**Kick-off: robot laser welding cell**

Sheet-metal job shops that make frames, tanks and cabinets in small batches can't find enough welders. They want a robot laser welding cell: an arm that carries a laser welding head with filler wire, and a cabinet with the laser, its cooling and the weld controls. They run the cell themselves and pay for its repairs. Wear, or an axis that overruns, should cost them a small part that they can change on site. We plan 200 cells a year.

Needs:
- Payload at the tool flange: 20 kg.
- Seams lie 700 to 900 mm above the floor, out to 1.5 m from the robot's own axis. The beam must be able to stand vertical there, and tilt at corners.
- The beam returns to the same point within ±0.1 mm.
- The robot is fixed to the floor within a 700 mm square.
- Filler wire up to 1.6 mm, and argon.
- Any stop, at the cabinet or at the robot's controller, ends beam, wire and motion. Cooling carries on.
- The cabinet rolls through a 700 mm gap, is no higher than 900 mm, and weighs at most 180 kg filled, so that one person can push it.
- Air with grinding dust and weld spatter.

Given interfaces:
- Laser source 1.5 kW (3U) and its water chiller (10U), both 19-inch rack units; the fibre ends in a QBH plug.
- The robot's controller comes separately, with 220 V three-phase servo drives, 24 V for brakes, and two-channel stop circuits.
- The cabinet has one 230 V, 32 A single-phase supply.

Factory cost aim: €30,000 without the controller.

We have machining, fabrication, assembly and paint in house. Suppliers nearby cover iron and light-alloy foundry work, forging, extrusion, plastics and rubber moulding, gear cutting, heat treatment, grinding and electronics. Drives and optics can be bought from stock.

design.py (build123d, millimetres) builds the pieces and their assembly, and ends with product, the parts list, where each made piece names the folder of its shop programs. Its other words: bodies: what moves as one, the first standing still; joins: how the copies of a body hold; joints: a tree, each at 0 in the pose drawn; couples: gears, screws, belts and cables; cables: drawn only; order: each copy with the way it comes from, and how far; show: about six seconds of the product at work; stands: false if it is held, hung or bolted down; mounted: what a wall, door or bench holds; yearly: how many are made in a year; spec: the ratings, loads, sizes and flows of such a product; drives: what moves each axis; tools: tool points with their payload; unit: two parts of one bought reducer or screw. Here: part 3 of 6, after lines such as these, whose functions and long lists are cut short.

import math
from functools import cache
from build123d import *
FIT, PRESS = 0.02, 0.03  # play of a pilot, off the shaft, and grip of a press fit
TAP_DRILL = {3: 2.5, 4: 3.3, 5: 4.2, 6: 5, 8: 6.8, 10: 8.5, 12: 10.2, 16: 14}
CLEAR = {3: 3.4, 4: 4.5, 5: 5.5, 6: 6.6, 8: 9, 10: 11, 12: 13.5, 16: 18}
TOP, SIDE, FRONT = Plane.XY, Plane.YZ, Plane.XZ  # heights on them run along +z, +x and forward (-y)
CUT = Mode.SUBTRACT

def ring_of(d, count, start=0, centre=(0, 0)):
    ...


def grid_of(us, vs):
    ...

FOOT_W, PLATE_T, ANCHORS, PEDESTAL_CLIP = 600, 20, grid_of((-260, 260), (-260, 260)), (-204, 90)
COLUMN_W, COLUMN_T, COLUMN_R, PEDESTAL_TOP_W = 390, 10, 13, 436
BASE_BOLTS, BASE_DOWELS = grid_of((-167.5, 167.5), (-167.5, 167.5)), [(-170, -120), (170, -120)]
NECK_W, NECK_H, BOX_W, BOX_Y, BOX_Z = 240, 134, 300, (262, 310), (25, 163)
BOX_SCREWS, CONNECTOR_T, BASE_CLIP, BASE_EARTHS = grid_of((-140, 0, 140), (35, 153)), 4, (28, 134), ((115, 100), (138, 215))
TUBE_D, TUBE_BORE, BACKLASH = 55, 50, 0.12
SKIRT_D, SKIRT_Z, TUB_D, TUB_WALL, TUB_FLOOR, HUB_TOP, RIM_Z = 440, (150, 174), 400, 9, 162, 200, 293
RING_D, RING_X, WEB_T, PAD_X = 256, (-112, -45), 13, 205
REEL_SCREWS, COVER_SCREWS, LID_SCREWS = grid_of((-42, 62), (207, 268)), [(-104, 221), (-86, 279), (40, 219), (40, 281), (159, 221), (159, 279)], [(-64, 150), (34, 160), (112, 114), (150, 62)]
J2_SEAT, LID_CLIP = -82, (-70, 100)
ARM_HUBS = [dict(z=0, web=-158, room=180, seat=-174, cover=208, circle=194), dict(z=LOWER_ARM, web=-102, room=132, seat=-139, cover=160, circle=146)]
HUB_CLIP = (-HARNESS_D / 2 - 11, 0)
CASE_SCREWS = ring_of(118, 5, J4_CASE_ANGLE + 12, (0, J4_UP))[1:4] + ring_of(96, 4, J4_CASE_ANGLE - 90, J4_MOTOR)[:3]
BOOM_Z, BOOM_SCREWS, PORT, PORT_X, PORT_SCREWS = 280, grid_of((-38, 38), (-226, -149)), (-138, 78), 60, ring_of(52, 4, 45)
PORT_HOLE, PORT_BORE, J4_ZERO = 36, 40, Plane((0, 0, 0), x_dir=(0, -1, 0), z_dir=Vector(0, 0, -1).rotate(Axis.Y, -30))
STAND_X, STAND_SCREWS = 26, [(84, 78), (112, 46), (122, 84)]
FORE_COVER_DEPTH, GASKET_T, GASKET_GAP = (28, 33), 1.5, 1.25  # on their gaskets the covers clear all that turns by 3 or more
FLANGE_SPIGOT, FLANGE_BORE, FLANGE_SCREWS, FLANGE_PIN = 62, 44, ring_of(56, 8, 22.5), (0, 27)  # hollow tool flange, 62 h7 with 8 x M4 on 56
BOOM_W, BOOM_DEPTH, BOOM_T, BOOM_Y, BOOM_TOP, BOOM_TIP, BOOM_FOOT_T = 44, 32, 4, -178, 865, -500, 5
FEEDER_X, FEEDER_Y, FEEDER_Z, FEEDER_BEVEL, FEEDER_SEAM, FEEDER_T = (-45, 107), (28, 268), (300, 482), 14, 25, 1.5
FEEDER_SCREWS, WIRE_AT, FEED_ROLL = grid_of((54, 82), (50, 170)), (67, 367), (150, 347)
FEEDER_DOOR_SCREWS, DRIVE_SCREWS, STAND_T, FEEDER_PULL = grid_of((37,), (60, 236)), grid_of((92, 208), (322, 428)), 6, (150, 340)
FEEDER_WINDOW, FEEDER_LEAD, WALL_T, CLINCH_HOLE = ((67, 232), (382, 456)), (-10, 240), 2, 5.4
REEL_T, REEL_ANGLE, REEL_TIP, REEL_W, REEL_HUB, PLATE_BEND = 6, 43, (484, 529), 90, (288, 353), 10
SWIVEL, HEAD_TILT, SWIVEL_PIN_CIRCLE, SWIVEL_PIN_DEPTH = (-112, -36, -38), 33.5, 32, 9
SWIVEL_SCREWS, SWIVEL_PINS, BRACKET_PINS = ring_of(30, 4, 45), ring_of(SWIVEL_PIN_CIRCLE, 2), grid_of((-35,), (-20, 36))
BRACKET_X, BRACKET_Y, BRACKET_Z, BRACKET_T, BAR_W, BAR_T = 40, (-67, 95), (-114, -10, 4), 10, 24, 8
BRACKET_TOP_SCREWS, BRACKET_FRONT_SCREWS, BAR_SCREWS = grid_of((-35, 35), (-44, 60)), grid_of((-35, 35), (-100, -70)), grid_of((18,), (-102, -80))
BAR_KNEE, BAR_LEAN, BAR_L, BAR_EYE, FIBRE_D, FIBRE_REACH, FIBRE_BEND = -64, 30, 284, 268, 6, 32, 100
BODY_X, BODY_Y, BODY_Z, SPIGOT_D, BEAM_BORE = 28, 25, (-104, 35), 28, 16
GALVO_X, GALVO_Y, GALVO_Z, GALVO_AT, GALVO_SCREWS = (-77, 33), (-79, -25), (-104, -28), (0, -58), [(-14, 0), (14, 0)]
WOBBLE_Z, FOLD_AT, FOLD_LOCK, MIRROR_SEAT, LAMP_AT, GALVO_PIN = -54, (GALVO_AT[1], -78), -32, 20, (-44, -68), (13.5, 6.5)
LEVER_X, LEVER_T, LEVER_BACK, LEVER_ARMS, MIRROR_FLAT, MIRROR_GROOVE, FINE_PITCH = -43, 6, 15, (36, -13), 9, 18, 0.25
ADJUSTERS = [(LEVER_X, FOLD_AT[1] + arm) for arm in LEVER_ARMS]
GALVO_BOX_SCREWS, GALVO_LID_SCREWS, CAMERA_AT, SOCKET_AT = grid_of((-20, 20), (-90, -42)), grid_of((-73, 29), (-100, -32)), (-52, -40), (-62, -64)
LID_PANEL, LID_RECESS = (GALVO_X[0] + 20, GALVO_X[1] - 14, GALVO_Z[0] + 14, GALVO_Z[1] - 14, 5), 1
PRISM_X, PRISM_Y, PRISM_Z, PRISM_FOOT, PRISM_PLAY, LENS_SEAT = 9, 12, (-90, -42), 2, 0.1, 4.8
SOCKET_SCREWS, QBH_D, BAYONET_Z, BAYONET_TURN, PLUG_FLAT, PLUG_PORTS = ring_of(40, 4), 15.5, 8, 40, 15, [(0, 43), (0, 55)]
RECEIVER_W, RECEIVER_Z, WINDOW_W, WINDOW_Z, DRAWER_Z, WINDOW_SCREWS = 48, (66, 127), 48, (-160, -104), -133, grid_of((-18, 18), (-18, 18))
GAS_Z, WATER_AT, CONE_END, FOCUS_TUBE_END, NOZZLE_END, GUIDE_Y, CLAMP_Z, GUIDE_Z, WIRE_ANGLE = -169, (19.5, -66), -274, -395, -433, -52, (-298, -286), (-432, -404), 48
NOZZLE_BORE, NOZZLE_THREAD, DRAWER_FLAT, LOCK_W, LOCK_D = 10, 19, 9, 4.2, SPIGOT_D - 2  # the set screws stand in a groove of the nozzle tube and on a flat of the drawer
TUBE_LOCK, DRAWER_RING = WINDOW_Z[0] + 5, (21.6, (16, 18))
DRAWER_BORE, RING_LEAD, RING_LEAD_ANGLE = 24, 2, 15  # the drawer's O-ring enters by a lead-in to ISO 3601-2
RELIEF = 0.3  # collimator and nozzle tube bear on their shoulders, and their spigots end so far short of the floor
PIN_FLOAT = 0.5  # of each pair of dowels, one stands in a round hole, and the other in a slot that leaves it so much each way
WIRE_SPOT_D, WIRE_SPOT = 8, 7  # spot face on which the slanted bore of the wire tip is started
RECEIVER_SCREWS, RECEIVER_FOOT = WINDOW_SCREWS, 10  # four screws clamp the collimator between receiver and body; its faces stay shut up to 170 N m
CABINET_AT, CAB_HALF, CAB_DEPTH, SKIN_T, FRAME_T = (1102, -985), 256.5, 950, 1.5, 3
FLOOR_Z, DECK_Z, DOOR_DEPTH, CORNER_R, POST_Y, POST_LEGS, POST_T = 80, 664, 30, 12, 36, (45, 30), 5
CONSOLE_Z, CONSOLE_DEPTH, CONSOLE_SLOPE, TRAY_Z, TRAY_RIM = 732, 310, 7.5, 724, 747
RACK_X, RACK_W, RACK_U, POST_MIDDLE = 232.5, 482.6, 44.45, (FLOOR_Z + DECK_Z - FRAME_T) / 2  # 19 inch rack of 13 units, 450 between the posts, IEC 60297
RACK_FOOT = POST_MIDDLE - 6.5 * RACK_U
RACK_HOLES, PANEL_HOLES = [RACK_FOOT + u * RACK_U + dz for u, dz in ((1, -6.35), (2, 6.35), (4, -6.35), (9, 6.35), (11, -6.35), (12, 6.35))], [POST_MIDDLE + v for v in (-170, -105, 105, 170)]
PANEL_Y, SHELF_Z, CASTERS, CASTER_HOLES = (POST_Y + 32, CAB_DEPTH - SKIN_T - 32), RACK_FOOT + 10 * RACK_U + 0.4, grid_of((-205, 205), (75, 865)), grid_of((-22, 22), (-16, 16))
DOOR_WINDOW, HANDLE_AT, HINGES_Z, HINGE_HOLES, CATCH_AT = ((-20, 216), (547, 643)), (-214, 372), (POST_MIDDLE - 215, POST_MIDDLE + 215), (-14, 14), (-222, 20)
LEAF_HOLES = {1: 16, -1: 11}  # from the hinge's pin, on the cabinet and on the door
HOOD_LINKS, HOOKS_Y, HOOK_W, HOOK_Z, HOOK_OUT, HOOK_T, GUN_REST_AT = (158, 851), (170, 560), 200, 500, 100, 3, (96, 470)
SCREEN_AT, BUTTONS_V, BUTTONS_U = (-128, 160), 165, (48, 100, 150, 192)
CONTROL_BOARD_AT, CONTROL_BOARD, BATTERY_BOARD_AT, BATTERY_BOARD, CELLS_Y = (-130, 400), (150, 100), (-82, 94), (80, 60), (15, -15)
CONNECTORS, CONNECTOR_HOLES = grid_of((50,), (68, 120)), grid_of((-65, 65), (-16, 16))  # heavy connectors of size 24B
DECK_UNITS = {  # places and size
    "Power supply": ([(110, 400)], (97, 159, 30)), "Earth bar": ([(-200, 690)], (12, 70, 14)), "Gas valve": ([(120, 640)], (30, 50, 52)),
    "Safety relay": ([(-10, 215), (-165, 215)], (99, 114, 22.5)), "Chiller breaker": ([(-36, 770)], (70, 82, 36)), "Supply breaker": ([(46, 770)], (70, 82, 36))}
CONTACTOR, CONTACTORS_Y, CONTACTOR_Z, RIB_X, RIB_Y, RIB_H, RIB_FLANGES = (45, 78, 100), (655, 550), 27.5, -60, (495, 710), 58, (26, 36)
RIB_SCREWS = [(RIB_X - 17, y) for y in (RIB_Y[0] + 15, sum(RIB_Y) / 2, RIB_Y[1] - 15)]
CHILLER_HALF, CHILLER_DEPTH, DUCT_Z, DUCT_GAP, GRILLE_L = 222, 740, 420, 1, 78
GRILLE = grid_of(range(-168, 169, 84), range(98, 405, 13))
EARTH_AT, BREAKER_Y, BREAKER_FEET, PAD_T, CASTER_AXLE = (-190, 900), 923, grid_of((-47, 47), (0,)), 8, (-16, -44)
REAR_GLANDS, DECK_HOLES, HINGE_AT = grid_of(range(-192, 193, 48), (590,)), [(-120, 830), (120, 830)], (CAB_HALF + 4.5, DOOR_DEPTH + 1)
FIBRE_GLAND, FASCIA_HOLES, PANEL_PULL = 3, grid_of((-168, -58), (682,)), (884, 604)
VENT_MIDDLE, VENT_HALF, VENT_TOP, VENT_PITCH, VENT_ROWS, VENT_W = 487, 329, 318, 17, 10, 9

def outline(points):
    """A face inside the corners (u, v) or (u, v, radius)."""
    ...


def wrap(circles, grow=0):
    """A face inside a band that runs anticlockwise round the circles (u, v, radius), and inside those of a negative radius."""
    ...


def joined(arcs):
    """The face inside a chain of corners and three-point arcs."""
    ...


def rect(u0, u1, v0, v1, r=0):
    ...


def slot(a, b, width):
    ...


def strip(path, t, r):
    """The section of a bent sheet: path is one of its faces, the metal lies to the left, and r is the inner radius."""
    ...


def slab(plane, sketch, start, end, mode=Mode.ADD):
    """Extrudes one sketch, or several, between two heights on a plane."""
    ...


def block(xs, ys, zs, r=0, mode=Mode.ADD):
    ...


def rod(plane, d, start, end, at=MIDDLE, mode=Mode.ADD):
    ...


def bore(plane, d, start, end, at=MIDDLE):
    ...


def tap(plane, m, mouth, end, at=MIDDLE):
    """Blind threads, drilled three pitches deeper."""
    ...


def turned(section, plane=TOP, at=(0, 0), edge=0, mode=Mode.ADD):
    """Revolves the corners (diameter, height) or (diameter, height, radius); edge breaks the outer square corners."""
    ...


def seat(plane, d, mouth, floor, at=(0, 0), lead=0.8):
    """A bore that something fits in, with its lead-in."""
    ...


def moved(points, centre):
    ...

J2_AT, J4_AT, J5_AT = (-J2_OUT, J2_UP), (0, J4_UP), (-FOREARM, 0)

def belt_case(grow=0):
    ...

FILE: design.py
def make_pedestal_top():
    half = PEDESTAL_TOP_W / 2
    with BuildPart() as top:
        block((-half, half), (-half, half), (-PLATE_T, 0), 20)
        bore(TOP, 16, -PLATE_T, 0, BASE_BOLTS)
        bore(TOP, 12 - PRESS, -PLATE_T, 0, BASE_DOWELS)
        bore(TOP, 120, -PLATE_T, 0)
        bore(TOP, 6, -PLATE_T, 0, [PEDESTAL_CLIP])
    return top.part


def board_holes(size, centre=(0, 0)):
    return moved(grid_of((4 - size[0] / 2, size[0] / 2 - 4), (4 - size[1] / 2, size[1] / 2 - 4)), centre)


def connector_screws():
    return [at for centre in CONNECTORS for at in moved(CONNECTOR_HOLES, centre)]


def make_connector_plate():
    with BuildPart() as plate:
        slab(TOP, rect(-BOX_W / 2, BOX_W / 2, *BOX_Z, 8), -CONNECTOR_T, 0)
        slab(TOP, [Pos(*at) * rect(-56, 56, -17, 17, 3) for at in CONNECTORS], -CONNECTOR_T, 0, CUT)
        bore(TOP, CLEAR[5], -CONNECTOR_T, 0, BOX_SCREWS)
        bore(TOP, 4, -CONNECTOR_T, 0, connector_screws())
        bore(TOP, 3, -CONNECTOR_T, 0, board_holes(BATTERY_BOARD, BATTERY_BOARD_AT))
    return plate.part


def make_turret_lid():
    with BuildPart() as lid:
        rod(TOP, TUB_D - 4, 0, 3, [(-13, -20)])
        block((RING_X[0] + 4, 300), (52, 300), (0, 3), mode=Mode.INTERSECT)
        bore(TOP, CLEAR[5], 0, 3, LID_SCREWS)
        bore(TOP, 6, 0, 3, [LID_CLIP])
    return lid.part


def hub_cover(hub):
    with BuildPart() as cover:
        rod(TOP, hub["cover"] - 1.5, 0, 3)
        bore(TOP, CLEAR[5], 0, 3, ring_of(hub["circle"], 4, 45))
        bore(TOP, 6, 0, 3, [HUB_CLIP])
    return cover.part


def make_shoulder_cover():
    return hub_cover(ARM_HUBS[0])


def make_elbow_cover():
    return hub_cover(ARM_HUBS[1])


def make_rear_plate():
    with BuildPart() as plate:
        slab(TOP, belt_case(), -3, 0)
        bore(TOP, TUBE_D + 1, -3, 0, [J4_AT])
        bore(TOP, CLEAR[4], -3, 0, CASE_SCREWS)
    return plate.part


def make_port_plate():
    with BuildPart() as plate:
        rod(TOP, 63, 0, 3)
        bore(TOP, PORT_HOLE, 0, 3)
        bore(TOP, CLEAR[4], 0, 3, PORT_SCREWS)
    return plate.part


# ---------------------------------------------------------------- boom, wire feeder and reel bracket
def make_boom_foot():
    with BuildPart() as foot:
        block((-52, 52), (-237, -138), (BOOM_Z, BOOM_Z + BOOM_FOOT_T), 4)
        bore(TOP, CLEAR[8], BOOM_Z, BOOM_Z + BOOM_FOOT_T, BOOM_SCREWS)
    return foot.part


def make_boom_post():
    half, front = BOOM_W / 2, BOOM_Y - BOOM_DEPTH
    with BuildPart() as post:
        slab(TOP, strip([(half, front), (half, BOOM_Y), (-half, BOOM_Y), (-half, front)], BOOM_T, BOOM_T), BOOM_Z + BOOM_FOOT_T, BOOM_TOP - BOOM_T)
        slab(SIDE, [slot((front + 11, z), (front + 11, z + 42), 11) for z in range(326, 800, 98)], -half, half, CUT)  # for cable ties
    return post.part


def make_boom_arm():
    half, low, flat = BOOM_W / 2, BOOM_TOP - BOOM_DEPTH, BOOM_W / 2 - 2 * BOOM_T
    with BuildPart() as arm:
        slab(FRONT, strip([(half, low), (half, BOOM_TOP), (-half, BOOM_TOP), (-half, low)], BOOM_T, BOOM_T), BOOM_DEPTH - BOOM_Y, -BOOM_TIP - 35)
        slab(TOP, outline([(-flat, BOOM_TIP, 6), (flat, BOOM_TIP, 6), (flat, BOOM_Y), (-flat, BOOM_Y)]), BOOM_TOP - BOOM_T, BOOM_TOP)
        slab(SIDE, [slot((y, low + 11), (y - 28, low + 11), 11) for y in (-224, -322, -420)], -half, half, CUT)
        bore(TOP, 14, BOOM_TOP - BOOM_T, BOOM_TOP, [(0, BOOM_TIP + 16)])
    return arm.part


def make_feeder_stand():
    top = FEEDER_Z[0]
    with BuildPart() as stand:
        slab(FRONT, strip([(95, top), (STAND_X, top), (STAND_X, 20)], STAND_T, PLATE_BEND), -230, 10)
        slab(SIDE, outline([(70, 72, 8), (108, 28, 10), (132, 42, 10), (222, 270, 20), (222, top + 1), (-4, top + 1), (-4, 245, 60), (16, 200, 60), (70, 150, 40)]), 0, 100, Mode.INTERSECT)
        slab(SIDE, slot((100, 226), (105, 252), 48), 0, STAND_X + STAND_T + 1, CUT)
        bore(SIDE, CLEAR[8], 0, STAND_X + STAND_T + 1, STAND_SCREWS)
        bore(TOP, 6, top - STAND_T, top, FEEDER_SCREWS)
    return stand.part


def make_feeder_case():
    (left, right), (low, high), b = FEEDER_X, FEEDER_Z, FEEDER_BEVEL
    with BuildPart() as case:
        slab(FRONT, strip([(FEEDER_SEAM, high), (left + b, high), (left, high - b), (left, low), (right, low), (right, low + 14)], FEEDER_T, FEEDER_T), -FEEDER_Y[0] - FEEDER_T, FEEDER_T - FEEDER_Y[1])
        bore(TOP, CLEAR[6], low, low + FEEDER_T, FEEDER_SCREWS)
        bore(TOP, 10, low, low + FEEDER_T, [FEEDER_LEAD])  # motor lead
    return case.part


def make_feeder_end():
    (left, right), (low, high), b, r = FEEDER_X, FEEDER_Z, FEEDER_BEVEL, 2 * FEEDER_T
    with BuildPart() as end:
        slab(TOP, outline([(left, low, r), (right, low, r), (right, high - b, r), (right - b, high, r), (left + b, high, r), (left, high - b, r)]), 0, FEEDER_T)
        bore(TOP, 20.5, 0, FEEDER_T, [WIRE_AT])
    return end.part


def make_feeder_wall():
    """Carries the wire drive."""
    top = FEEDER_Z[1] - FEEDER_T
    with BuildPart() as wall:
        slab(FRONT, strip([(FEEDER_SEAM + 22, top), (FEEDER_SEAM - WALL_T, top), (FEEDER_SEAM - WALL_T, FEEDER_Z[0] + FEEDER_T)], WALL_T, WALL_T), -FEEDER_Y[0] - FEEDER_T, FEEDER_T - FEEDER_Y[1])
        bore(SIDE, 62, 0, FEEDER_SEAM + 1, [FEED_ROLL])
        bore(SIDE, CLINCH_HOLE, 0, FEEDER_SEAM + 1, DRIVE_SCREWS)
        bore(TOP, CLINCH_HOLE, top - WALL_T, top, FEEDER_DOOR_SCREWS)
    return wall.part


def pull_screws(length, centre=(0, 0)):
    return moved([(0, 6 - length / 2), (0, length / 2 - 6)], centre)


def make_feeder_door():
    right, (low, high), b = FEEDER_X[1], FEEDER_Z, FEEDER_BEVEL
    with BuildPart() as door:
        slab(FRONT, strip([(right, low + 14.5), (right, high - b), (right - b, high), (FEEDER_SEAM + 0.5, high)], FEEDER_T, FEEDER_T), -FEEDER_Y[0] - 2, 2 - FEEDER_Y[1])
        slab(SIDE, rect(*FEEDER_WINDOW[0], *FEEDER_WINDOW[1], 4), right - 3, right, CUT)
        bore(SIDE, CLEAR[4], right - 3, right, pull_screws(38, FEEDER_PULL))
        bore(TOP, CLEAR[4], high - 3, high, FEEDER_DOOR_SCREWS)
    return door.part


def make_feeder_pane():
    """Keeps fingers from the rolls."""
    (front, rear), (low, high) = FEEDER_WINDOW
    with BuildPart() as pane:
        block((front - 12, rear + 12), (low - 12, high + 8), (0, 3), 4)
    return pane.part


def make_reel_bracket():
    tip, half, slope = Pos(0, *REEL_TIP) * Rot(REEL_ANGLE, 0, 0), REEL_W / 2, math.tan(math.radians(REEL_ANGLE))
    edge = lambda side, z: (REEL_TIP[0] + (z - REEL_TIP[1] - side * half * math.hypot(1, slope)) / slope, z)
    across, end = Plane(tip * Plane.XY.location), Plane(tip * Plane.XZ.location)
    with BuildPart() as bracket:
        slab(across, strip([(PAD_X + 62, 0), (PAD_X, 0), (PAD_X, -700)], REEL_T, PLATE_BEND), -half - 20, 300)
        slab(SIDE, outline([(-67, 191, 4), (*edge(-1, 191), 10), edge(-1, 600), edge(1, 600), (*edge(1, 283), 10), (-67, 283, 4)]), PAD_X, PAD_X + 70, Mode.INTERSECT)
        slab(end, outline([(PAD_X + 50, half), (PAD_X + 50, -half), (PAD_X + 64, -half, 6), (PAD_X + 76, -92, 14), (PAD_X + 116, -92, 14), (PAD_X + 106, half, 6)]), 0, REEL_T)  # guide of the wire hose
        bore(end, 16, 0, REEL_T, [(PAD_X + 93, -72)])
        bore(SIDE, CLEAR[8], PAD_X, PAD_X + REEL_T, REEL_SCREWS)
        bore(SIDE, 16.5, PAD_X, PAD_X + REEL_T, [REEL_HUB])  # for the reel's spindle
        bore(SIDE, CLEAR[6], PAD_X, PAD_X + REEL_T, ring_of(56, 2, REEL_ANGLE, REEL_HUB))
    return bracket.part


def make_wire_drive():
    """Gear motor, plate, pressure arm and guides, about the drive roll; z points out of the feeder's wall."""
    wire = WIRE_AT[0] - FEEDER_SEAM
    with BuildPart() as drive:
        block((-66, 66), (-33, 89), (0, 6), 6)
        rod(TOP, 60, -62, 0)
        rod(TOP, 34, 6, wire - 8)
        slab(TOP, slot((-44, 56), (36, 56), 16), 6, wire + 8)  # pressure arm
        rod(TOP, 39.6, wire - 6, wire + 6, [(0, 40)])
        rod(Plane.XZ, 18, -84, -30, [(42, wire - 4)])  # its knob
        for way in (-1, 1):
            block(sorted((30 * way, 46 * way)), (12, 28), (6, wire + 7), 2)
        bore(SIDE, 2.5, -50, 50, [(20, wire)])
        bore(TOP, 10.2, -20, wire - 8)
        bore(TOP, CLEAR[4], 0, 6, moved(DRIVE_SCREWS, (-FEED_ROLL[0], -FEED_ROLL[1])))
    return drive.part


def make_feed_roll():
    wire = WIRE_AT[0] - FEEDER_SEAM
    with BuildPart() as roll:
        turned([(0, -19), (10, -19), (10, wire - 7), (40, wire - 7), (40, wire - 0.8), (38.4, wire), (40, wire + 0.8), (40, wire + 7), (20, wire + 7), (20, wire + 16), (0, wire + 16)], edge=0.4)
    return roll.part


def make_gland():
    with BuildPart() as gland:
        turned([(13, -9), (20, -9), (20, 0), (36, 0), (36, 4), (24, 6), (22, 14), (13, 14)], edge=0.5)
    return gland.part

def make_fibre_gland():
    """Its two halves close round the fibre, once the plug has passed the panel and the nut; drawn in one piece"""
    with BuildPart() as gland:
        turned([(6.5, -12), (40, -12), (40, 0), (50, 0), (50, 16), (24, 16), (14, 30), (6.5, 30)], edge=0.5)
    return gland.part


def make_pull(width, length):
    with BuildPart() as pull:
        block((-width / 2, width / 2), (-length / 2, length / 2), (0, 7), 2)
        chamfer(pull.faces().sort_by(Axis.Z)[-1].edges(), 1)
        bore(TOP, 4, 0, 5.5, pull_screws(length))
    return pull.part


def make_p_clip(d):
    loop = (d / 2 + 11, d / 2 + 2)
    with BuildPart() as clip:
        block((-8, loop[0]), (-8, 8), (0, 3))
        rod(FRONT, d + 4, -8, 8, [loop])
        bore(FRONT, d, -8, 8, [loop])
        bore(TOP, CLEAR[6], 0, 3)
    return clip.part


# ---------------------------------------------------------------- head bracket, in the flange's frame
def pin_slot(pins, d):
    """Takes the second of two dowels, and points at the first."""
    first, second = (Vector(*at) for at in pins)
    return slot(*(tuple(second + (second - first).normalized() * side * PIN_FLOAT)[:2] for side in (-1, 1)), d + FIT)


def make_flange_plate():
    _, low, high = BRACKET_Z
    with BuildPart() as plate:
        block((-BRACKET_X, BRACKET_X), BRACKET_Y, (low, high))
        seat(TOP, FLANGE_SPIGOT, high, 0, lead=0.5)
        bore(TOP, FLANGE_BORE, low, 0)
        bore(TOP, CLEAR[4], low, 0, FLANGE_SCREWS)
        bore(TOP, 4 - PRESS, low, 0, [(FLANGE_PIN[0], -FLANGE_PIN[1])])
        bore(TOP, CLEAR[5], low, high, BRACKET_TOP_SCREWS)
        bore(TOP, 4, low, high, BRACKET_PINS[:1])
        slab(TOP, pin_slot(BRACKET_PINS, 4), low, high, CUT)
    return plate.part


def gusset_blank():
    low, high, _ = BRACKET_Z
    front = BRACKET_Y[0] + BRACKET_T
    slab(SIDE, outline([(front, low), (front + 16, low), (BRACKET_Y[1], high - 10), (BRACKET_Y[1], high), (front, high)]), -BRACKET_T / 2, BRACKET_T / 2)
    tap(TOP, 5, high, high - 13, [(0, v) for _, v in BRACKET_TOP_SCREWS[:2]])
    tap(FRONT, 5, -front, -front - 11, [(0, v) for _, v in BRACKET_FRONT_SCREWS[:2]])


def swivel_screws():
    return ring_of(30, 4, 45 + HEAD_TILT, SWIVEL[1:])


def swivel_pins():
    return ring_of(SWIVEL_PIN_CIRCLE, 2, HEAD_TILT, SWIVEL[1:])


def make_gusset():
    with BuildPart() as gusset:
        gusset_blank()
        slab(SIDE, outline([(-38, -92, 6), (58, -28, 3), (-38, -28, 6)]), -BRACKET_T, BRACKET_T, CUT)
    return gusset.part


def make_side_plate():
    with BuildPart() as plate:
        gusset_blank()
        bore(SIDE, CLEAR[6], -BRACKET_T, BRACKET_T, swivel_screws())
        bore(SIDE, 5, -BRACKET_T, BRACKET_T, swivel_pins()[:1])
        slab(SIDE, pin_slot(swivel_pins(), 5), -BRACKET_T, BRACKET_T, CUT)
        bore(TOP, 4 - PRESS, BRACKET_Z[1], BRACKET_Z[1] - 8, [(0, v) for _, v in BRACKET_PINS])
    return plate.part


def make_front_plate():
    with BuildPart() as plate:
        slab(TOP, rect(-BRACKET_X, BRACKET_X, *BRACKET_Z[:2]), 0, BRACKET_T)
        bore(TOP, CLEAR[5], 0, BRACKET_T, BRACKET_FRONT_SCREWS)
        bore(TOP, 5, 0, BRACKET_T, BAR_SCREWS)
    return plate.part


BAR_LINE = Pos(BAR_SCREWS[0][0], BRACKET_Y[0], BAR_KNEE) * Rot(BAR_LEAN, 0, 0)  # z runs up the bar's back, from its knee
BAR_BACK = Plane(BAR_LINE * Pos(0, 0, BAR_EYE) * Rot(-90, 0, -90))


def make_cable_bar():
    x, knee, top = BAR_SCREWS[0][0], BAR_LINE.position, (BAR_LINE * Pos(0, 0, BAR_L)).position
    with BuildPart() as bar:
        slab(SIDE, strip([(knee.Y, BRACKET_Z[0] + 2), (knee.Y, knee.Z), (top.Y, top.Z)], BAR_T, BAR_T), x - BAR_W / 2, x + BAR_W / 2)
        bore(FRONT, CLEAR[5], -knee.Y, BAR_T - knee.Y, BAR_SCREWS)
        bore(BAR_BACK, 8, -BAR_T - 1, 1)
    return bar.part


def make_fibre_clamp():
    """A folded strap with a rubber lining, which its screw draws shut on the fibre's armour."""
    loop = (FIBRE_REACH, FIBRE_D / 2 + 3)
    with BuildPart() as clamp:
        block((-10, loop[0]), (-BAR_W / 2, BAR_W / 2), (0, 3))
        rod(FRONT, FIBRE_D + 7, -BAR_W / 2, BAR_W / 2, [loop])
        bore(FRONT, FIBRE_D, -BAR_W / 2, BAR_W / 2, [loop])
        bore(TOP, CLEAR[8], 0, 3)
    return clamp.part


def make_swivel_boss():
    length = -BRACKET_X - SWIVEL[0] - BODY_X
    with BuildPart() as boss:
        turned([(16, 0), (50, 0), (50, length), (16, length)], edge=0.8)
        bore(TOP, CLEAR[6], 0, length, SWIVEL_SCREWS)
        for face, floor in ((0, 8), (length, length - 8)):
            bore(TOP, 5 - PRESS, face, floor, SWIVEL_PINS)
    return boss.part


# ---------------------------------------------------------------- welding head, in its own frame
PRISM_ROOM, BEAM_WINDOW, GALVO_ROOMS = rect(-14, 14, -95, -37, 6.5), rect(-10, 10, -88, -44, 6.5), [rect(-26, 26, -97, -35, 6.5), rect(-70, -38, -97, -35, 6.5)]


def prism_nest():
    """Locates the roof mirror's foot; its corners are relieved."""
    nest = rect(-PRISM_X - PRISM_PLAY, PRISM_X + PRISM_PLAY, PRISM_Z[0] - PRISM_PLAY, PRISM_Z[1] + PRISM_PLAY)
    return nest.fuse(*[Pos(*at) * Face(Wire.make_circle(4.5)) for at in grid_of((3 - PRISM_X, PRISM_X - 3), (PRISM_Z[0] + 3, PRISM_Z[1] - 3))]).face()


def make_head_body():
    low, high = BODY_Z
    with BuildPart() as body:
        block((-BODY_X, BODY_X), (-BODY_Y, BODY_Y), BODY_Z)
        bore(TOP, BEAM_BORE, low, high)
        seat(TOP, SPIGOT_D, high, high - 12, lead=0.5)
        slab(FRONT, PRISM_ROOM, -PRISM_Y, BODY_Y, CUT)
        slab(FRONT, prism_nest(), -PRISM_Y - PRISM_FOOT, -PRISM_Y, CUT)
        bore(SIDE, TAP_DRILL[5], -BODY_X, BODY_X, [WATER_AT])  # cooling water, behind the mirror
        for way in (-1, 1):
            bore(SIDE, 5, way * BODY_X, way * (BODY_X - 7), [WATER_AT])
        bore(SIDE, 5, BODY_X, BODY_X - SWIVEL_PIN_DEPTH, SWIVEL_PINS[:1])
        slab(SIDE, pin_slot(SWIVEL_PINS, 5), BODY_X, BODY_X - SWIVEL_PIN_DEPTH, CUT)
        tap(FRONT, 4, BODY_Y, BODY_Y - 8, GALVO_BOX_SCREWS)
        tap(SIDE, 6, BODY_X, BODY_X - 13, SWIVEL_SCREWS)
        tap(TOP, 4, low, low + 7, WINDOW_SCREWS)
        tap(TOP, 4, high, high - 10, RECEIVER_SCREWS)
    return body.part


def make_galvo_box():
    front, rear = -GALVO_Y[0], -GALVO_Y[1]
    with BuildPart() as box:
        block(GALVO_X, GALVO_Y, GALVO_Z)
        slab(FRONT, GALVO_ROOMS, rear + 6, front, CUT)
        slab(FRONT, BEAM_WINDOW, rear, rear + 6, CUT)  # the beam comes in and goes back
        bore(FRONT, CLEAR[4], rear, rear + 6, GALVO_BOX_SCREWS)
        tap(FRONT, 3, front, front - 7, GALVO_LID_SCREWS)
        bore(SIDE, MIRROR_SEAT, GALVO_X[0], -26, [FOLD_AT])
        bore(TOP, 4, GALVO_Z[0], FOLD_AT[1], [(FOLD_LOCK, FOLD_AT[0])])
        bore(FRONT, 4, rear, rear + 6, ADJUSTERS)
        bore(TOP, 3 - PRESS, GALVO_Z[1], -36, moved([GALVO_PIN], GALVO_AT))
        bore(TOP, MIRROR_SEAT, GALVO_Z[1], -36, [GALVO_AT])
        bore(TOP, 3, GALVO_Z[1], -36, moved(GALVO_SCREWS, GALVO_AT))
        bore(TOP, 12, GALVO_Z[1], -36, [CAMERA_AT])
        bore(TOP, 10, GALVO_Z[0], -96, [CAMERA_AT])
        bore(TOP, 8, GALVO_Z[1], -36, [SOCKET_AT, LAMP_AT])
    return box.part


def make_galvo_lid():
    with BuildPart() as lid:
        slab(TOP, rect(*GALVO_X, *GALVO_Z), 0, 3)
        slab(TOP, rect(*LID_PANEL), 3 - LID_RECESS, 3, CUT)
        bore(TOP, CLEAR[3], 0, 3, GALVO_LID_SCREWS)
    return lid.part


def make_galvo_gasket():
    with BuildPart() as gasket:
        slab(TOP, rect(*GALVO_X, *GALVO_Z), 0, GASKET_T)
        slab(TOP, GALVO_ROOMS, 0, GASKET_T, CUT)
        bore(TOP, CLEAR[3], 0, GASKET_T, GALVO_LID_SCREWS)
    return gasket.part


def lock_groove(z):
    turned([(LOCK_D, z - LOCK_W / 2), (SPIGOT_D + 1, z - LOCK_W / 2), (SPIGOT_D + 1, z + LOCK_W / 2), (LOCK_D, z + LOCK_W / 2)], mode=CUT)


def make_collimator():
    low, high, d = BODY_Z[1], RECEIVER_Z[0], SPIGOT_D - FIT
    spigot, lens = 12 - RELIEF, low - 12 + LENS_SEAT
    with BuildPart() as tube:
        turned([(20, low - spigot), (d, low - spigot), (d, low), (38, low), (38, high), (d, high), (d, high + spigot), (BEAM_BORE, high + spigot), (BEAM_BORE, lens), (20, lens)], edge=0.4)
    return tube.part


def make_receiver():
    (low, high), half = RECEIVER_Z, RECEIVER_W / 2
    with BuildPart() as receiver:
        block((-half, half), (-half, half), RECEIVER_Z)
        bore(TOP, BEAM_BORE, low, high)
        seat(TOP, SPIGOT_D, low, low + 12, lead=0.5)
        seat(TOP, 24, high, high - 18, lead=0.5)
        bore(TOP, CLEAR[4], low, high, RECEIVER_SCREWS)
        bore(TOP, 8, low + RECEIVER_FOOT, high, RECEIVER_SCREWS)
        tap(TOP, 3, high, high - 8, SOCKET_SCREWS)
    return receiver.part


def make_window_block():
    (low, high), half = WINDOW_Z, WINDOW_W / 2
    with BuildPart() as window:
        block((-half, half), (-half, half), WINDOW_Z)
        bore(TOP, BEAM_BORE, low, high)
        seat(TOP, 25, high, high - LENS_SEAT, lead=0.5)
        seat(TOP, SPIGOT_D, low, low + 10, lead=0.5)
        mouth = DRAWER_BORE + 2 * RING_LEAD * math.tan(math.radians(RING_LEAD_ANGLE))
        turned([(0, half), (mouth, half), (DRAWER_BORE, half - RING_LEAD), (DRAWER_BORE, -17), (0, -17)], SIDE, (0, DRAWER_Z), mode=CUT)
        bore(TOP, CLEAR[4], low, high, WINDOW_SCREWS)
        bore(TOP, 8, low, high - 24, WINDOW_SCREWS)
        bore(FRONT, 4, -half, -10, [(0, TUBE_LOCK), (DRAWER_FLAT, DRAWER_Z)])
    return window.part


def make_drawer():
    """Carries the protective window; z runs along the head's x."""
    half, (root, (near, far)) = WINDOW_W / 2, DRAWER_RING
    with BuildPart() as drawer:
        turned([(0, -16), (DRAWER_BORE - 2 * FIT, -16), (DRAWER_BORE - 2 * FIT, half), (32, half), (32, half + 7), (22, half + 7), (22, half + 18), (0, half + 18)], edge=0.5)
        turned([(root, near), (25, near), (25, far), (root, far)], mode=CUT)  # groove of the O-ring
        bore(FRONT, 15, -13, 13)
        bore(FRONT, 18, -13, 0)
        block((11, 13), (-8, 8), (DRAWER_FLAT - 4, DRAWER_FLAT + 4), mode=CUT)
    return drawer.part


def make_nozzle_tube():
    top, d = WINDOW_Z[0], SPIGOT_D - FIT
    with BuildPart() as tube:
        turned([(17, top + 10 - RELIEF), (d, top + 10 - RELIEF), (d, top), (40, top), (40, top - 18), (36, top - 18), (27, CONE_END + 16), (30, CONE_END + 14), (30, CONE_END), (20, CONE_END), (20, CONE_END + 14),
                (17, CONE_END + 14)], edge=0.5)
        lock_groove(TUBE_LOCK)
        bore(SIDE, 5, -21, -5, [(0, GAS_Z)])
        bore(FRONT, 4, -16, -5, [(0, CONE_END + 7)])
    return tube.part


def make_focus_tube():
    floor = FOCUS_TUBE_END + NOZZLE_THREAD + 2
    with BuildPart() as tube:
        turned([(14, CONE_END + 14), (20 - FIT, CONE_END + 14), (20 - FIT, FOCUS_TUBE_END), (16, FOCUS_TUBE_END, 0), (16, floor), (15, floor, 0), (15, floor + 3), (14, floor + 3, 0)], edge=0.4)
    return tube.part


def make_nozzle():
    top, end = FOCUS_TUBE_END, FOCUS_TUBE_END + NOZZLE_THREAD
    with BuildPart() as nozzle:
        turned([(NOZZLE_BORE, end), (14, end), (16, end - 1), (16, top + 3), (13, top + 3), (13, top), (19, top), (19, top - 14), (NOZZLE_BORE + 2, NOZZLE_END), (NOZZLE_BORE, NOZZLE_END)])
    return nozzle.part


def make_guide_clamp():
    middle = sum(CLAMP_Z) / 2
    with BuildPart() as clamp:
        slab(TOP, wrap([(0, 0, 17), (0, GUIDE_Y, 11)]), *CLAMP_Z)
        bore(TOP, 20, *CLAMP_Z)
        bore(TOP, 8, *CLAMP_Z, [(0, GUIDE_Y)])
        bore(FRONT, 4, -18, -5, [(0, middle)])
        bore(FRONT, 4, -GUIDE_Y, 12 - GUIDE_Y, [(0, middle)])
    return clamp.part


def make_guide_rod():
    with BuildPart() as guide:
        turned([(0, GUIDE_Z[1] - 10), (8 - FIT, GUIDE_Z[1] - 10), (8 - FIT, CLAMP_Z[1] + 6), (0, CLAMP_Z[1] + 6)], edge=0.5)
    return guide.part


WIRE_LINE = Plane((0, GUIDE_Y, GUIDE_Z[0] + 9), x_dir=(1, 0, 0), z_dir=(0, math.sin(math.radians(WIRE_ANGLE)), -math.cos(math.radians(WIRE_ANGLE))))  # toward the focus


def make_guide_block():
    with BuildPart() as holder:
        block((-9, 9), (GUIDE_Y - 8, GUIDE_Y + 8), (GUIDE_Z[0] - 5, GUIDE_Z[1]))
        bore(TOP, 8, GUIDE_Z[1], GUIDE_Z[1] - 10, [(0, GUIDE_Y)])
        bore(WIRE_LINE, 6, -20, 20)
        bore(WIRE_LINE, WIRE_SPOT_D, WIRE_SPOT, 20)
        bore(SIDE, 4, 0, 9, [(GUIDE_Y, GUIDE_Z[1] - 5), (GUIDE_Y, GUIDE_Z[0] + 9)])
    return holder.part


def make_wire_tip():
    with BuildPart() as tip:
        turned([(1.8, -40), (8, -40), (8, -18), (6 - FIT, -18), (6 - FIT, 38), (3, 58), (1.8, 58)])
    return tip.part


def make_fibre_socket():
    """QBH bayonet. Its locking ring, seal and the two contacts that close the source's fibre interlock are drawn in one with it"""
    half, slot_z = RECEIVER_W / 2, (BAYONET_Z - 1.5, BAYONET_Z + 1.5)
    with BuildPart() as socket:
        turned([(0, -18), (24 - FIT, -18), (24 - FIT, 0), (28, 0), (28, 6), (32, 6), (32, 20), (0, 20)], edge=0.5)
        block((-half, half), (-half, half), (0, 4), 3)
        bore(TOP, QBH_D, -18, 20)
        for turn in (0, 180):
            slab(TOP, Rot(0, 0, turn) * outline([(0, -1.6), (11.5, -1.6), *ring_of(24, 1, BAYONET_TURN / 2), *ring_of(24, 1, BAYONET_TURN + 10), (0, 2)]), *slot_z, CUT)
            slab(TOP, Rot(0, 0, turn + BAYONET_TURN) * rect(0, 11, -1.8, 1.8), slot_z[0], 20, CUT)
        bore(TOP, CLEAR[3], 0, 4, SOCKET_SCREWS)
    return socket.part


def make_fibre_plug():
    with BuildPart() as plug:
        turned([(0, -18), (QBH_D - FIT, -18), (QBH_D - FIT, 20), (25, 20), (25, 35), (33, 37), (33, 61), (16, 64), (0, 64)], edge=0.5)
        rod(SIDE, 3, -10, 10, [(0, BAYONET_Z)])
        block((-17, 17), (PLUG_FLAT, 17), (30, 64), mode=CUT)
        bore(FRONT, 5, -PLUG_FLAT, 8 - PLUG_FLAT, PLUG_PORTS)  # water in and out
        bore(TOP, 3, PLUG_PORTS[0][1], PLUG_PORTS[1][1], [(0, PLUG_FLAT - 6.2)])
    return plug.part


def make_camera():
    """Its probe lens ends in a filter window at the box's underside, and sees 15 degrees all round; the weld lies at 10."""
    end = GALVO_Z[0] - GALVO_Z[1]
    with BuildPart() as camera:
        turned([(0, end), (10 - FIT, end), (10 - FIT, -6), (12, -6), (12, 0), (22, 0), (22, 34), (26, 36), (26, 74), (0, 74)], edge=0.6)
    return camera.part


def make_head_lamp():
    """Lit whenever the source is free to emit."""
    with BuildPart() as lamp:
        turned([(0, -7), (8, -7), (8, 0), (10, 0), (10, 5, 3), (0, 5)])
    return lamp.part


def make_head_socket():
    with BuildPart() as socket:
        turned([(0, -6), (8, -6), (8, 0), (12, 0), (12, 14), (10, 14), (10, 38), (0, 38)], edge=0.4)
    return socket.part


def make_push_fitting():
    with BuildPart() as fitting:
        turned([(2.5, -4), (5, -4), (5, 0), (10, 0), (10, 13), (8, 13), (8, 16), (6, 16), (6, 4), (2.5, 4)], edge=0.4)
    return fitting.part


def make_galvo_case():
    """About the middle of its mirror."""
    face = GALVO_Z[1] - WOBBLE_Z
    with BuildPart() as case:
        turned([(4.1, 11), (MIRROR_SEAT - FIT, 11), (MIRROR_SEAT - FIT, face + 34), (0, face + 34), (0, 37), (4.1, 37)], edge=0.4)
        block((-18, 18), (-11, 11), (face, face + 3), 4)
        bore(TOP, 4.1, 11, 37)
        bore(TOP, CLEAR[3], face, face + 3, GALVO_SCREWS)
        bore(TOP, 3, face, face + 3, [GALVO_PIN])
    return case.part


def make_galvo_mirror():
    with BuildPart() as mirror_:
        rod(TOP, 13, -7, 9)
        slab(SIDE, outline([(-8, -8), (8, -8), (8, 8)]), -8, 8, CUT)
        rod(TOP, 4, 9, 36)
    return mirror_.part


def make_fold_mirror():
    """On a shank with a flat for the lever, and a groove in which a set screw keeps it from sliding; z runs along the head's x."""
    with BuildPart() as mirror_:
        turned([(0, GALVO_X[0]), (MIRROR_SEAT - FIT, GALVO_X[0]), (MIRROR_SEAT - FIT, PRISM_X), (0, PRISM_X)], edge=0.4)
        slab(TOP, outline([(-15, 15), (15, -15), (15, 15)]), -PRISM_X - 3, PRISM_X, CUT)
        block((-MIRROR_SEAT, -MIRROR_FLAT), (-8, 8), (LEVER_X - LEVER_T / 2, LEVER_X + LEVER_T / 2), mode=CUT)
        turned([(MIRROR_GROOVE, FOLD_LOCK - 2.1), (MIRROR_SEAT, FOLD_LOCK - 2.1), (MIRROR_SEAT, FOLD_LOCK + 2.1), (MIRROR_GROOVE, FOLD_LOCK + 2.1)], mode=CUT)
    return mirror_.part


def make_mirror_lever():
    """About the fold mirror's shank; the fine screws bear on its straight back."""
    top, foot = LEVER_ARMS[0] + 3, LEVER_ARMS[1] - 3
    with BuildPart() as lever:
        slab(TOP, outline([(-16, foot, 6), (LEVER_BACK, foot, 1), (LEVER_BACK, top, 1), (LEVER_BACK - 7, top, 1), (2, 16, 4), (-16, 16, 8)]), -LEVER_T / 2, LEVER_T / 2)
        bore(TOP, MIRROR_SEAT, -LEVER_T / 2, LEVER_T / 2)
        bore(SIDE, 3, -16, -5)
    return lever.part


def make_adjuster():
    """Its ball tip is on z = 0."""
    with BuildPart() as screw:
        turned([(0, 0), (1.5, 0), (4, 1.5), (4, 20), (0, 20)])
        slab(TOP, outline(ring_of(2.3, 6)), 18, 20, CUT)
    return screw.part


def make_roof_mirror():
    (low, high), foot = PRISM_Z, PRISM_Y + PRISM_FOOT
    with BuildPart() as prism:
        slab(SIDE, outline([(PRISM_Y, low), (foot, low), (foot, high), (PRISM_Y, high), (PRISM_Y - (high - low) / 2, (low + high) / 2)]), -PRISM_X, PRISM_X)
    return prism.part


def make_lens(d):
    with BuildPart() as lens:
        with BuildSketch(Plane.XZ):
            add(joined([(Vector(0, 0),), (Vector(d / 2 - 0.03, 0),), (Vector(d / 2 - 0.03, 3), Vector(d / 4, 4.1), Vector(0, 4.5))]))
        revolve()
    return lens.part


# ---------------------------------------------------------------- cabinet
INNER_HALF, CAB_REAR = CAB_HALF - SKIN_T, CAB_DEPTH - SKIN_T


def caster_screws():
    return [at for centre in CASTERS for at in moved(CASTER_HOLES, centre)]


def catch_screws():
    return moved([(-14, 0), (14, 0)], CATCH_AT)


def make_cabinet_floor():
    with BuildPart() as floor:
        slab(SIDE, strip([(CAB_REAR, FLOOR_Z - 16), (CAB_REAR, FLOOR_Z), (8, FLOOR_Z), (8, FLOOR_Z - 16)], FRAME_T, FRAME_T), -INNER_HALF, INNER_HALF)
        bore(TOP, 3, FLOOR_Z - FRAME_T, FLOOR_Z, catch_screws())
    return floor.part


def make_caster_pad():
    with BuildPart() as pad:
        block((-34, 34), (-28, 28), (0, PAD_T), 4)
        bore(TOP, 6, 0, PAD_T, CASTER_HOLES)
    return pad.part


def make_post():
    """Angle 45 x 30 x 5, about its outer corner and its middle height; the long leg lies against the side panel."""
    half = POST_MIDDLE - FLOOR_Z
    with BuildPart() as post:
        block((0, POST_LEGS[0]), (0, POST_T), (-half, half))
        block((0, POST_T), (0, POST_LEGS[1]), (-half, half))
        bore(SIDE, 5, 0, POST_T, [(INNER_HALF - RACK_X, z - POST_MIDDLE) for z in RACK_HOLES])
        bore(FRONT, 5, -POST_T, 0, [(PANEL_Y[0] - POST_Y, z - POST_MIDDLE) for z in PANEL_HOLES])
        bore(FRONT, 4, -POST_T, 0, [(y - POST_Y, z - POST_MIDDLE) for y, z in hinge_screws(1)])
    return post.part


def make_rail():
    x, half = INNER_HALF - POST_T, (CAB_REAR - POST_Y) / 2 - 8
    with BuildPart() as rail:
        slab(FRONT, strip([(x, SHELF_Z - 26), (x, SHELF_Z), (x - 45, SHELF_Z)], FRAME_T, FRAME_T), -half, half)
    return rail.part


def link_screws():
    return [(y + dy, DECK_Z + 15) for y in HOOD_LINKS for dy in (-10, 10)]


def deck_screws():
    return [(x, y + way * (length / 2 + 6)) for places, (_, length, _) in DECK_UNITS.values() for x, y in places for way in (-1, 1)] + moved(BREAKER_FEET, (0, BREAKER_Y))


def make_deck():
    low = DECK_Z - FRAME_T
    with BuildPart() as deck:
        slab(FRONT, strip([(-INNER_HALF, DECK_Z + 26), (-INNER_HALF, low), (INNER_HALF, low), (INNER_HALF, DECK_Z + 26)], FRAME_T, FRAME_T), -DOOR_DEPTH - 2, -CAB_REAR)
        bore(SIDE, CLINCH_HOLE, -CAB_HALF, CAB_HALF, link_screws())
        bore(TOP, 3, low, DECK_Z, deck_screws() + board_holes(CONTROL_BOARD, CONTROL_BOARD_AT))
        bore(TOP, 4, low, DECK_Z, RIB_SCREWS)
        bore(TOP, 60, low, DECK_Z, DECK_HOLES)
    return deck.part


def contactor_screws():
    return [(y + way * (CONTACTOR[1] / 2 + 6), DECK_Z + CONTACTOR_Z) for y in CONTACTORS_Y for way in (-1, 1)]


def make_tray_rib():
    foot, top = RIB_FLANGES
    with BuildPart() as rib:
        slab(FRONT, strip([(RIB_X - foot, DECK_Z), (RIB_X, DECK_Z), (RIB_X, DECK_Z + RIB_H - FRAME_T), (RIB_X + top, DECK_Z + RIB_H - FRAME_T)], FRAME_T, FRAME_T), -RIB_Y[0], -RIB_Y[1])
        bore(TOP, CLEAR[4], DECK_Z, DECK_Z + FRAME_T, RIB_SCREWS)
        bore(SIDE, 3, RIB_X - FRAME_T, RIB_X, contactor_screws())
    return rib.part


def make_air_duct():
    """From the chiller's fans to the rear panel; the hoses and leads pass over it."""
    half = CHILLER_HALF
    with BuildPart() as duct:
        slab(FRONT, strip([(half, FLOOR_Z), (half, DUCT_Z), (-half, DUCT_Z), (-half, FLOOR_Z)], SKIN_T, SKIN_T), -POST_Y - CHILLER_DEPTH - DUCT_GAP, DUCT_GAP - CAB_REAR)
    return duct.part


def hinge_screws(side):
    return [(HINGE_AT[1] + side * LEAF_HOLES[side], z + dz) for z in HINGES_Z for dz in HINGE_HOLES]


def make_side_panel():
    vents, slits = [], []
    for row in range(VENT_ROWS):
        z, wing, tip = VENT_TOP - row * VENT_PITCH, 246 - 6.5 * row, 85 - 12 * row
        spans = [(wing + 18, VENT_HALF)] + ([(tip + 18, wing - 18), (18 - tip, tip - 18)] if row < 4 else [(18 - wing, wing - 18)])
        vents += [slot((VENT_MIDDLE + a + VENT_W / 2, z), (VENT_MIDDLE + b - VENT_W / 2, z), VENT_W) for a, b in {*spans, *[(-b, -a) for a, b in spans]}]
    for way in (-1, 1):  # the zigzag slits above and below
        height = lambda h: POST_MIDDLE + way * h
        slits.append(slot((VENT_MIDDLE, height(226)), (VENT_MIDDLE, height(254)), 4))
        for side in (-1, 1):
            along = lambda d: VENT_MIDDLE + side * d
            slits.append(strip([(along(18), height(238)), (along(228), height(238)), (along(258), height(263)), (along(400), height(263))][:: side * way], 3.5, 2))
            slits.append(slot((along(268), height(250)), (along(340), height(250)), 3.5))
    with BuildPart() as panel:
        slab(TOP, rect(DOOR_DEPTH + 2, CAB_DEPTH, FLOOR_Z, DECK_Z), 0, SKIN_T)
        slab(TOP, vents + slits, 0, SKIN_T, CUT)
        bore(TOP, CLEAR[5], 0, SKIN_T, grid_of(PANEL_Y, PANEL_HOLES))
        bore(TOP, CLEAR[4], 0, SKIN_T, hinge_screws(1) + pull_screws(38, PANEL_PULL))
    return panel.part


def rear_screws():
    return grid_of((-RACK_X, RACK_X), (RACK_HOLES[0], RACK_HOLES[2], RACK_HOLES[5]))


def make_rear_panel():
    with BuildPart() as panel:
        slab(TOP, rect(-INNER_HALF, INNER_HALF, FLOOR_Z, TRAY_Z - 2), -SKIN_T, 0)
        slab(TOP, [Pos(*at) * rect(-GRILLE_L / 2, GRILLE_L / 2, -VENT_W / 2, VENT_W / 2, 2) for at in GRILLE], -SKIN_T, 0, CUT)
        slab(TOP, rect(-23.5, 23.5, DECK_Z - 1, DECK_Z + 37, 1), -SKIN_T, 0, CUT)  # the breaker is worked from outside
        bore(TOP, CLEAR[5], -SKIN_T, 0, rear_screws())
        bore(TOP, 20.5, -SKIN_T, 0, REAR_GLANDS)
        bore(TOP, 40.5, -SKIN_T, 0, [REAR_GLANDS[FIBRE_GLAND]])  # the fibre's plug passes
    return panel.part


def console_z(y):
    return CONSOLE_Z + y * math.tan(math.radians(CONSOLE_SLOPE))


CONSOLE_PLANE = Plane(Pos(0, 0, CONSOLE_Z) * Rot(CONSOLE_SLOPE, 0, 0))
BUTTONS, SCREEN_SCREWS = grid_of(BUTTONS_U, (BUTTONS_V,)), moved(grid_of((-102, 102), (-68, 68)), SCREEN_AT)


def make_hood():
    with BuildPart() as hood:
        slab(SIDE, strip([(CAB_REAR, TRAY_RIM), (CAB_REAR, TRAY_Z), (CONSOLE_DEPTH, TRAY_Z), (CONSOLE_DEPTH, console_z(CONSOLE_DEPTH)), (SKIN_T + 0.2, console_z(SKIN_T + 0.2))], SKIN_T, SKIN_T), -INNER_HALF, INNER_HALF)
        slab(CONSOLE_PLANE, (rect(-CAB_HALF, CAB_HALF, 0, DOOR_DEPTH) - rect(-INNER_HALF - 0.1, INNER_HALF + 0.1, SKIN_T, 2 * DOOR_DEPTH, CORNER_R + 1.5)).face(), -4, 2, CUT)
        slab(CONSOLE_PLANE, Pos(*SCREEN_AT) * rect(-96, 96, -63, 63, 2), -4, 2, CUT)
        bore(CONSOLE_PLANE, CLEAR[4], -4, 2, SCREEN_SCREWS)
        bore(CONSOLE_PLANE, 22.4, -4, 2, BUTTONS)
    return hood.part


def front_section():
    return strip([(-CAB_HALF, DOOR_DEPTH), (-CAB_HALF, 0), (CAB_HALF, 0), (CAB_HALF, DOOR_DEPTH)], SKIN_T, CORNER_R)


def make_fascia():
    with BuildPart() as fascia:
        slab(TOP, front_section(), DECK_Z + 1, console_z(DOOR_DEPTH))
        slab(SIDE, outline([(-1, CONSOLE_Z + 0.5), (CORNER_R + 2, CONSOLE_Z + 0.5), (DOOR_DEPTH, console_z(DOOR_DEPTH)), (DOOR_DEPTH, 760), (-1, 760)]), -CAB_HALF, CAB_HALF, CUT)
        bore(FRONT, 4, -SKIN_T, 0, FASCIA_HOLES)
    return fascia.part


def make_cheek():
    low, y = DECK_Z + 1, CONSOLE_DEPTH
    with BuildPart() as cheek:
        slab(TOP, outline([(DOOR_DEPTH, low), (CAB_DEPTH, low), (CAB_DEPTH, TRAY_RIM, 2), (628, TRAY_RIM, 10), (575, TRAY_Z + 7, 10), (y, TRAY_Z + 7), (y, console_z(y), 3), (DOOR_DEPTH, console_z(DOOR_DEPTH))]), 0, SKIN_T)
        bore(TOP, CLEAR[4], 0, SKIN_T, link_screws())
    return cheek.part


def make_hood_link():
    with BuildPart() as link:
        block((-22, 22), (-32, 11), (0, 3), 3)
        bore(TOP, CLEAR[4], 0, 3, [(-10, 0), (10, 0)])
        slab(TOP, slot((-10, -20), (10, -20), 6), 0, 3, CUT)
    return link.part


def make_button_plate():
    with BuildPart() as plate:
        block((-10, 222), (SCREEN_AT[1] - 75, SCREEN_AT[1] + 75), (0, SKIN_T), 6)
        bore(TOP, 22.4, 0, SKIN_T, BUTTONS)
    return plate.part


def make_door():
    with BuildPart() as door:
        slab(TOP, front_section(), FLOOR_Z + 2, DECK_Z - 1)
        slab(FRONT, rect(*DOOR_WINDOW[0], *DOOR_WINDOW[1], 3), -SKIN_T, 0, CUT)
        bore(FRONT, CLEAR[4], -SKIN_T, 0, pull_screws(105, HANDLE_AT))
        bore(SIDE, CLEAR[4], INNER_HALF, CAB_HALF, hinge_screws(-1))
    return door.part


def make_pane():
    (left, right), (low, high) = DOOR_WINDOW
    with BuildPart() as pane:
        block((left - 10, right + 10), (low - 10, high + 10), (0, 3), 4)
    return pane.part


def hook_of(width, out, back, lip):
    with BuildPart() as hook:
        slab(FRONT, strip([(0, back), (0, 0), (out, 0), (out, lip)], HOOK_T, HOOK_T), -width, 0)
    return hook.part


def make_hook():
    return hook_of(HOOK_W, HOOK_OUT, 62, 75)


def make_gun_rest():
    return hook_of(36, 40, 40, 20)


def make_hinge_leaf(side):
    """About the pin; side 1 is on the cabinet and has the pin, side -1 on the door."""
    knuckles = [(-25, -9), (9, 25)] if side > 0 else [(-8.9, 8.9)]
    with BuildPart() as leaf:
        block((-4.5, 0), sorted((4.7 * side, (LEAF_HOLES[side] + 6) * side)), (-25, 25))
        for span in knuckles:
            rod(TOP, 8.8, *span)
            block((-4.4, 0), sorted((0, 6 * side)), span)
        holes = [(LEAF_HOLES[side] * side, z) for z in HINGE_HOLES]
        if side > 0:
            rod(TOP, 4, -10, 10)
            bore(SIDE, CLEAR[4], -5, 0, holes)
            bore(SIDE, 8, -2.5, 0, holes)
        else:
            bore(TOP, 4.1, -10, 10)
            bore(SIDE, 4, -5, 0, holes)
    return leaf.part


def make_catch():
    with BuildPart() as catch:
        block((-20, 20), (SKIN_T - CATCH_AT[1], -5), (2.5, 14))
        block((-20, 20), (-7, 7), (0, 3))
        bore(TOP, CLEAR[3], 0, 3, [(-14, 0), (14, 0)])
    return catch.part


def make_caster_fork():
    """It hangs from z = 0, with its brake pedal forward."""
    with BuildPart() as fork:
        block((-30, 30), (-24, 24), (-3, 0), 5)
        rod(TOP, 40, -3, -12)
        for way in (-1, 1):
            slab(SIDE, wrap([(-6, -20, 10), (*CASTER_AXLE, 9), (10, -18, 7)]), 12 * way, 15 * way)
        block((-15, 15), (-18, 18), (-16, -11))
        block((-12, 12), (-46, -16), (-16, -12), 3)
        rod(SIDE, 8, -16, 16, [CASTER_AXLE])
        bore(TOP, CLEAR[6], -3, 0, CASTER_HOLES)
    return fork.part


def make_caster_wheel():
    with BuildPart() as wheel:
        turned([(8.1, -11), (50, -11, 5), (50, 11, 5), (8.1, 11)])
    return wheel.part


def rack_unit(low, high, depth, units, holes):
    block((-CHILLER_HALF, CHILLER_HALF), (POST_Y, POST_Y + depth), (low, high))
    block((-RACK_W / 2, RACK_W / 2), (POST_Y - 3, POST_Y), (RACK_FOOT + units[0] * RACK_U + 0.4, RACK_FOOT + units[1] * RACK_U - 0.4))
    bore(FRONT, 7, -POST_Y, 3 - POST_Y, grid_of((-RACK_X, RACK_X), holes))


def make_laser_source():
    with BuildPart() as source:
        rack_unit(SHELF_Z, SHELF_Z + 132, 700, (10, 13), RACK_HOLES[4:])
        for x in (-200, 200):  # handles
            slab(SIDE, strip([(POST_Y - 3, SHELF_Z + 112), (POST_Y - 28, SHELF_Z + 112), (POST_Y - 28, SHELF_Z + 20), (POST_Y - 3, SHELF_Z + 20)], 6, 3), x - 6, x + 6)
        rod(FRONT, 7, 3 - POST_Y, 5 - POST_Y, grid_of((-150, -128, -106), (SHELF_Z + 66,)))  # lamps
    return source.part


def make_chiller():
    with BuildPart() as chiller:
        rack_unit(FLOOR_Z, FLOOR_Z + 440, CHILLER_DEPTH, (0, 10), RACK_HOLES[0:4:3])
        for way in (-1, 1):  # intake filters
            slab(SIDE, rect(150, 750, 120, 400, 8), way * CHILLER_HALF, way * (CHILLER_HALF - 4), CUT)
        bore(FRONT, 200, -POST_Y - CHILLER_DEPTH, 6 - POST_Y - CHILLER_DEPTH, grid_of((-108, 108), ((FLOOR_Z + DUCT_Z) / 2,)))  # guards of the fans
        rod(FRONT, 58, 3 - POST_Y, 26 - POST_Y, [(80, 440)])  # filler cap
        slab(FRONT, [rect(-140, -50, 425, 470, 3), rect(-190, -168, 430, 465, 2), slot((170, 350), (170, 410), 16)], 3 - POST_Y, 6 - POST_Y)  # controller, switch, level gauge
        slab(TOP, strip([(-60, POST_Y - 3), (-60, POST_Y - 28), (60, POST_Y - 28), (60, POST_Y - 3)], 7, 4), 170, 178)
    return chiller.part


def make_deck_unit(width, length, height):
    with BuildPart() as unit:
        block((-width / 2, width / 2), (-length / 2, length / 2), (0, height), 2)
        block((-8, 8), (-length / 2 - 12, length / 2 + 12), (0, 3), 2)
        bore(TOP, CLEAR[3], 0, 3, [(0, -length / 2 - 6), (0, length / 2 + 6)])
    return unit.part
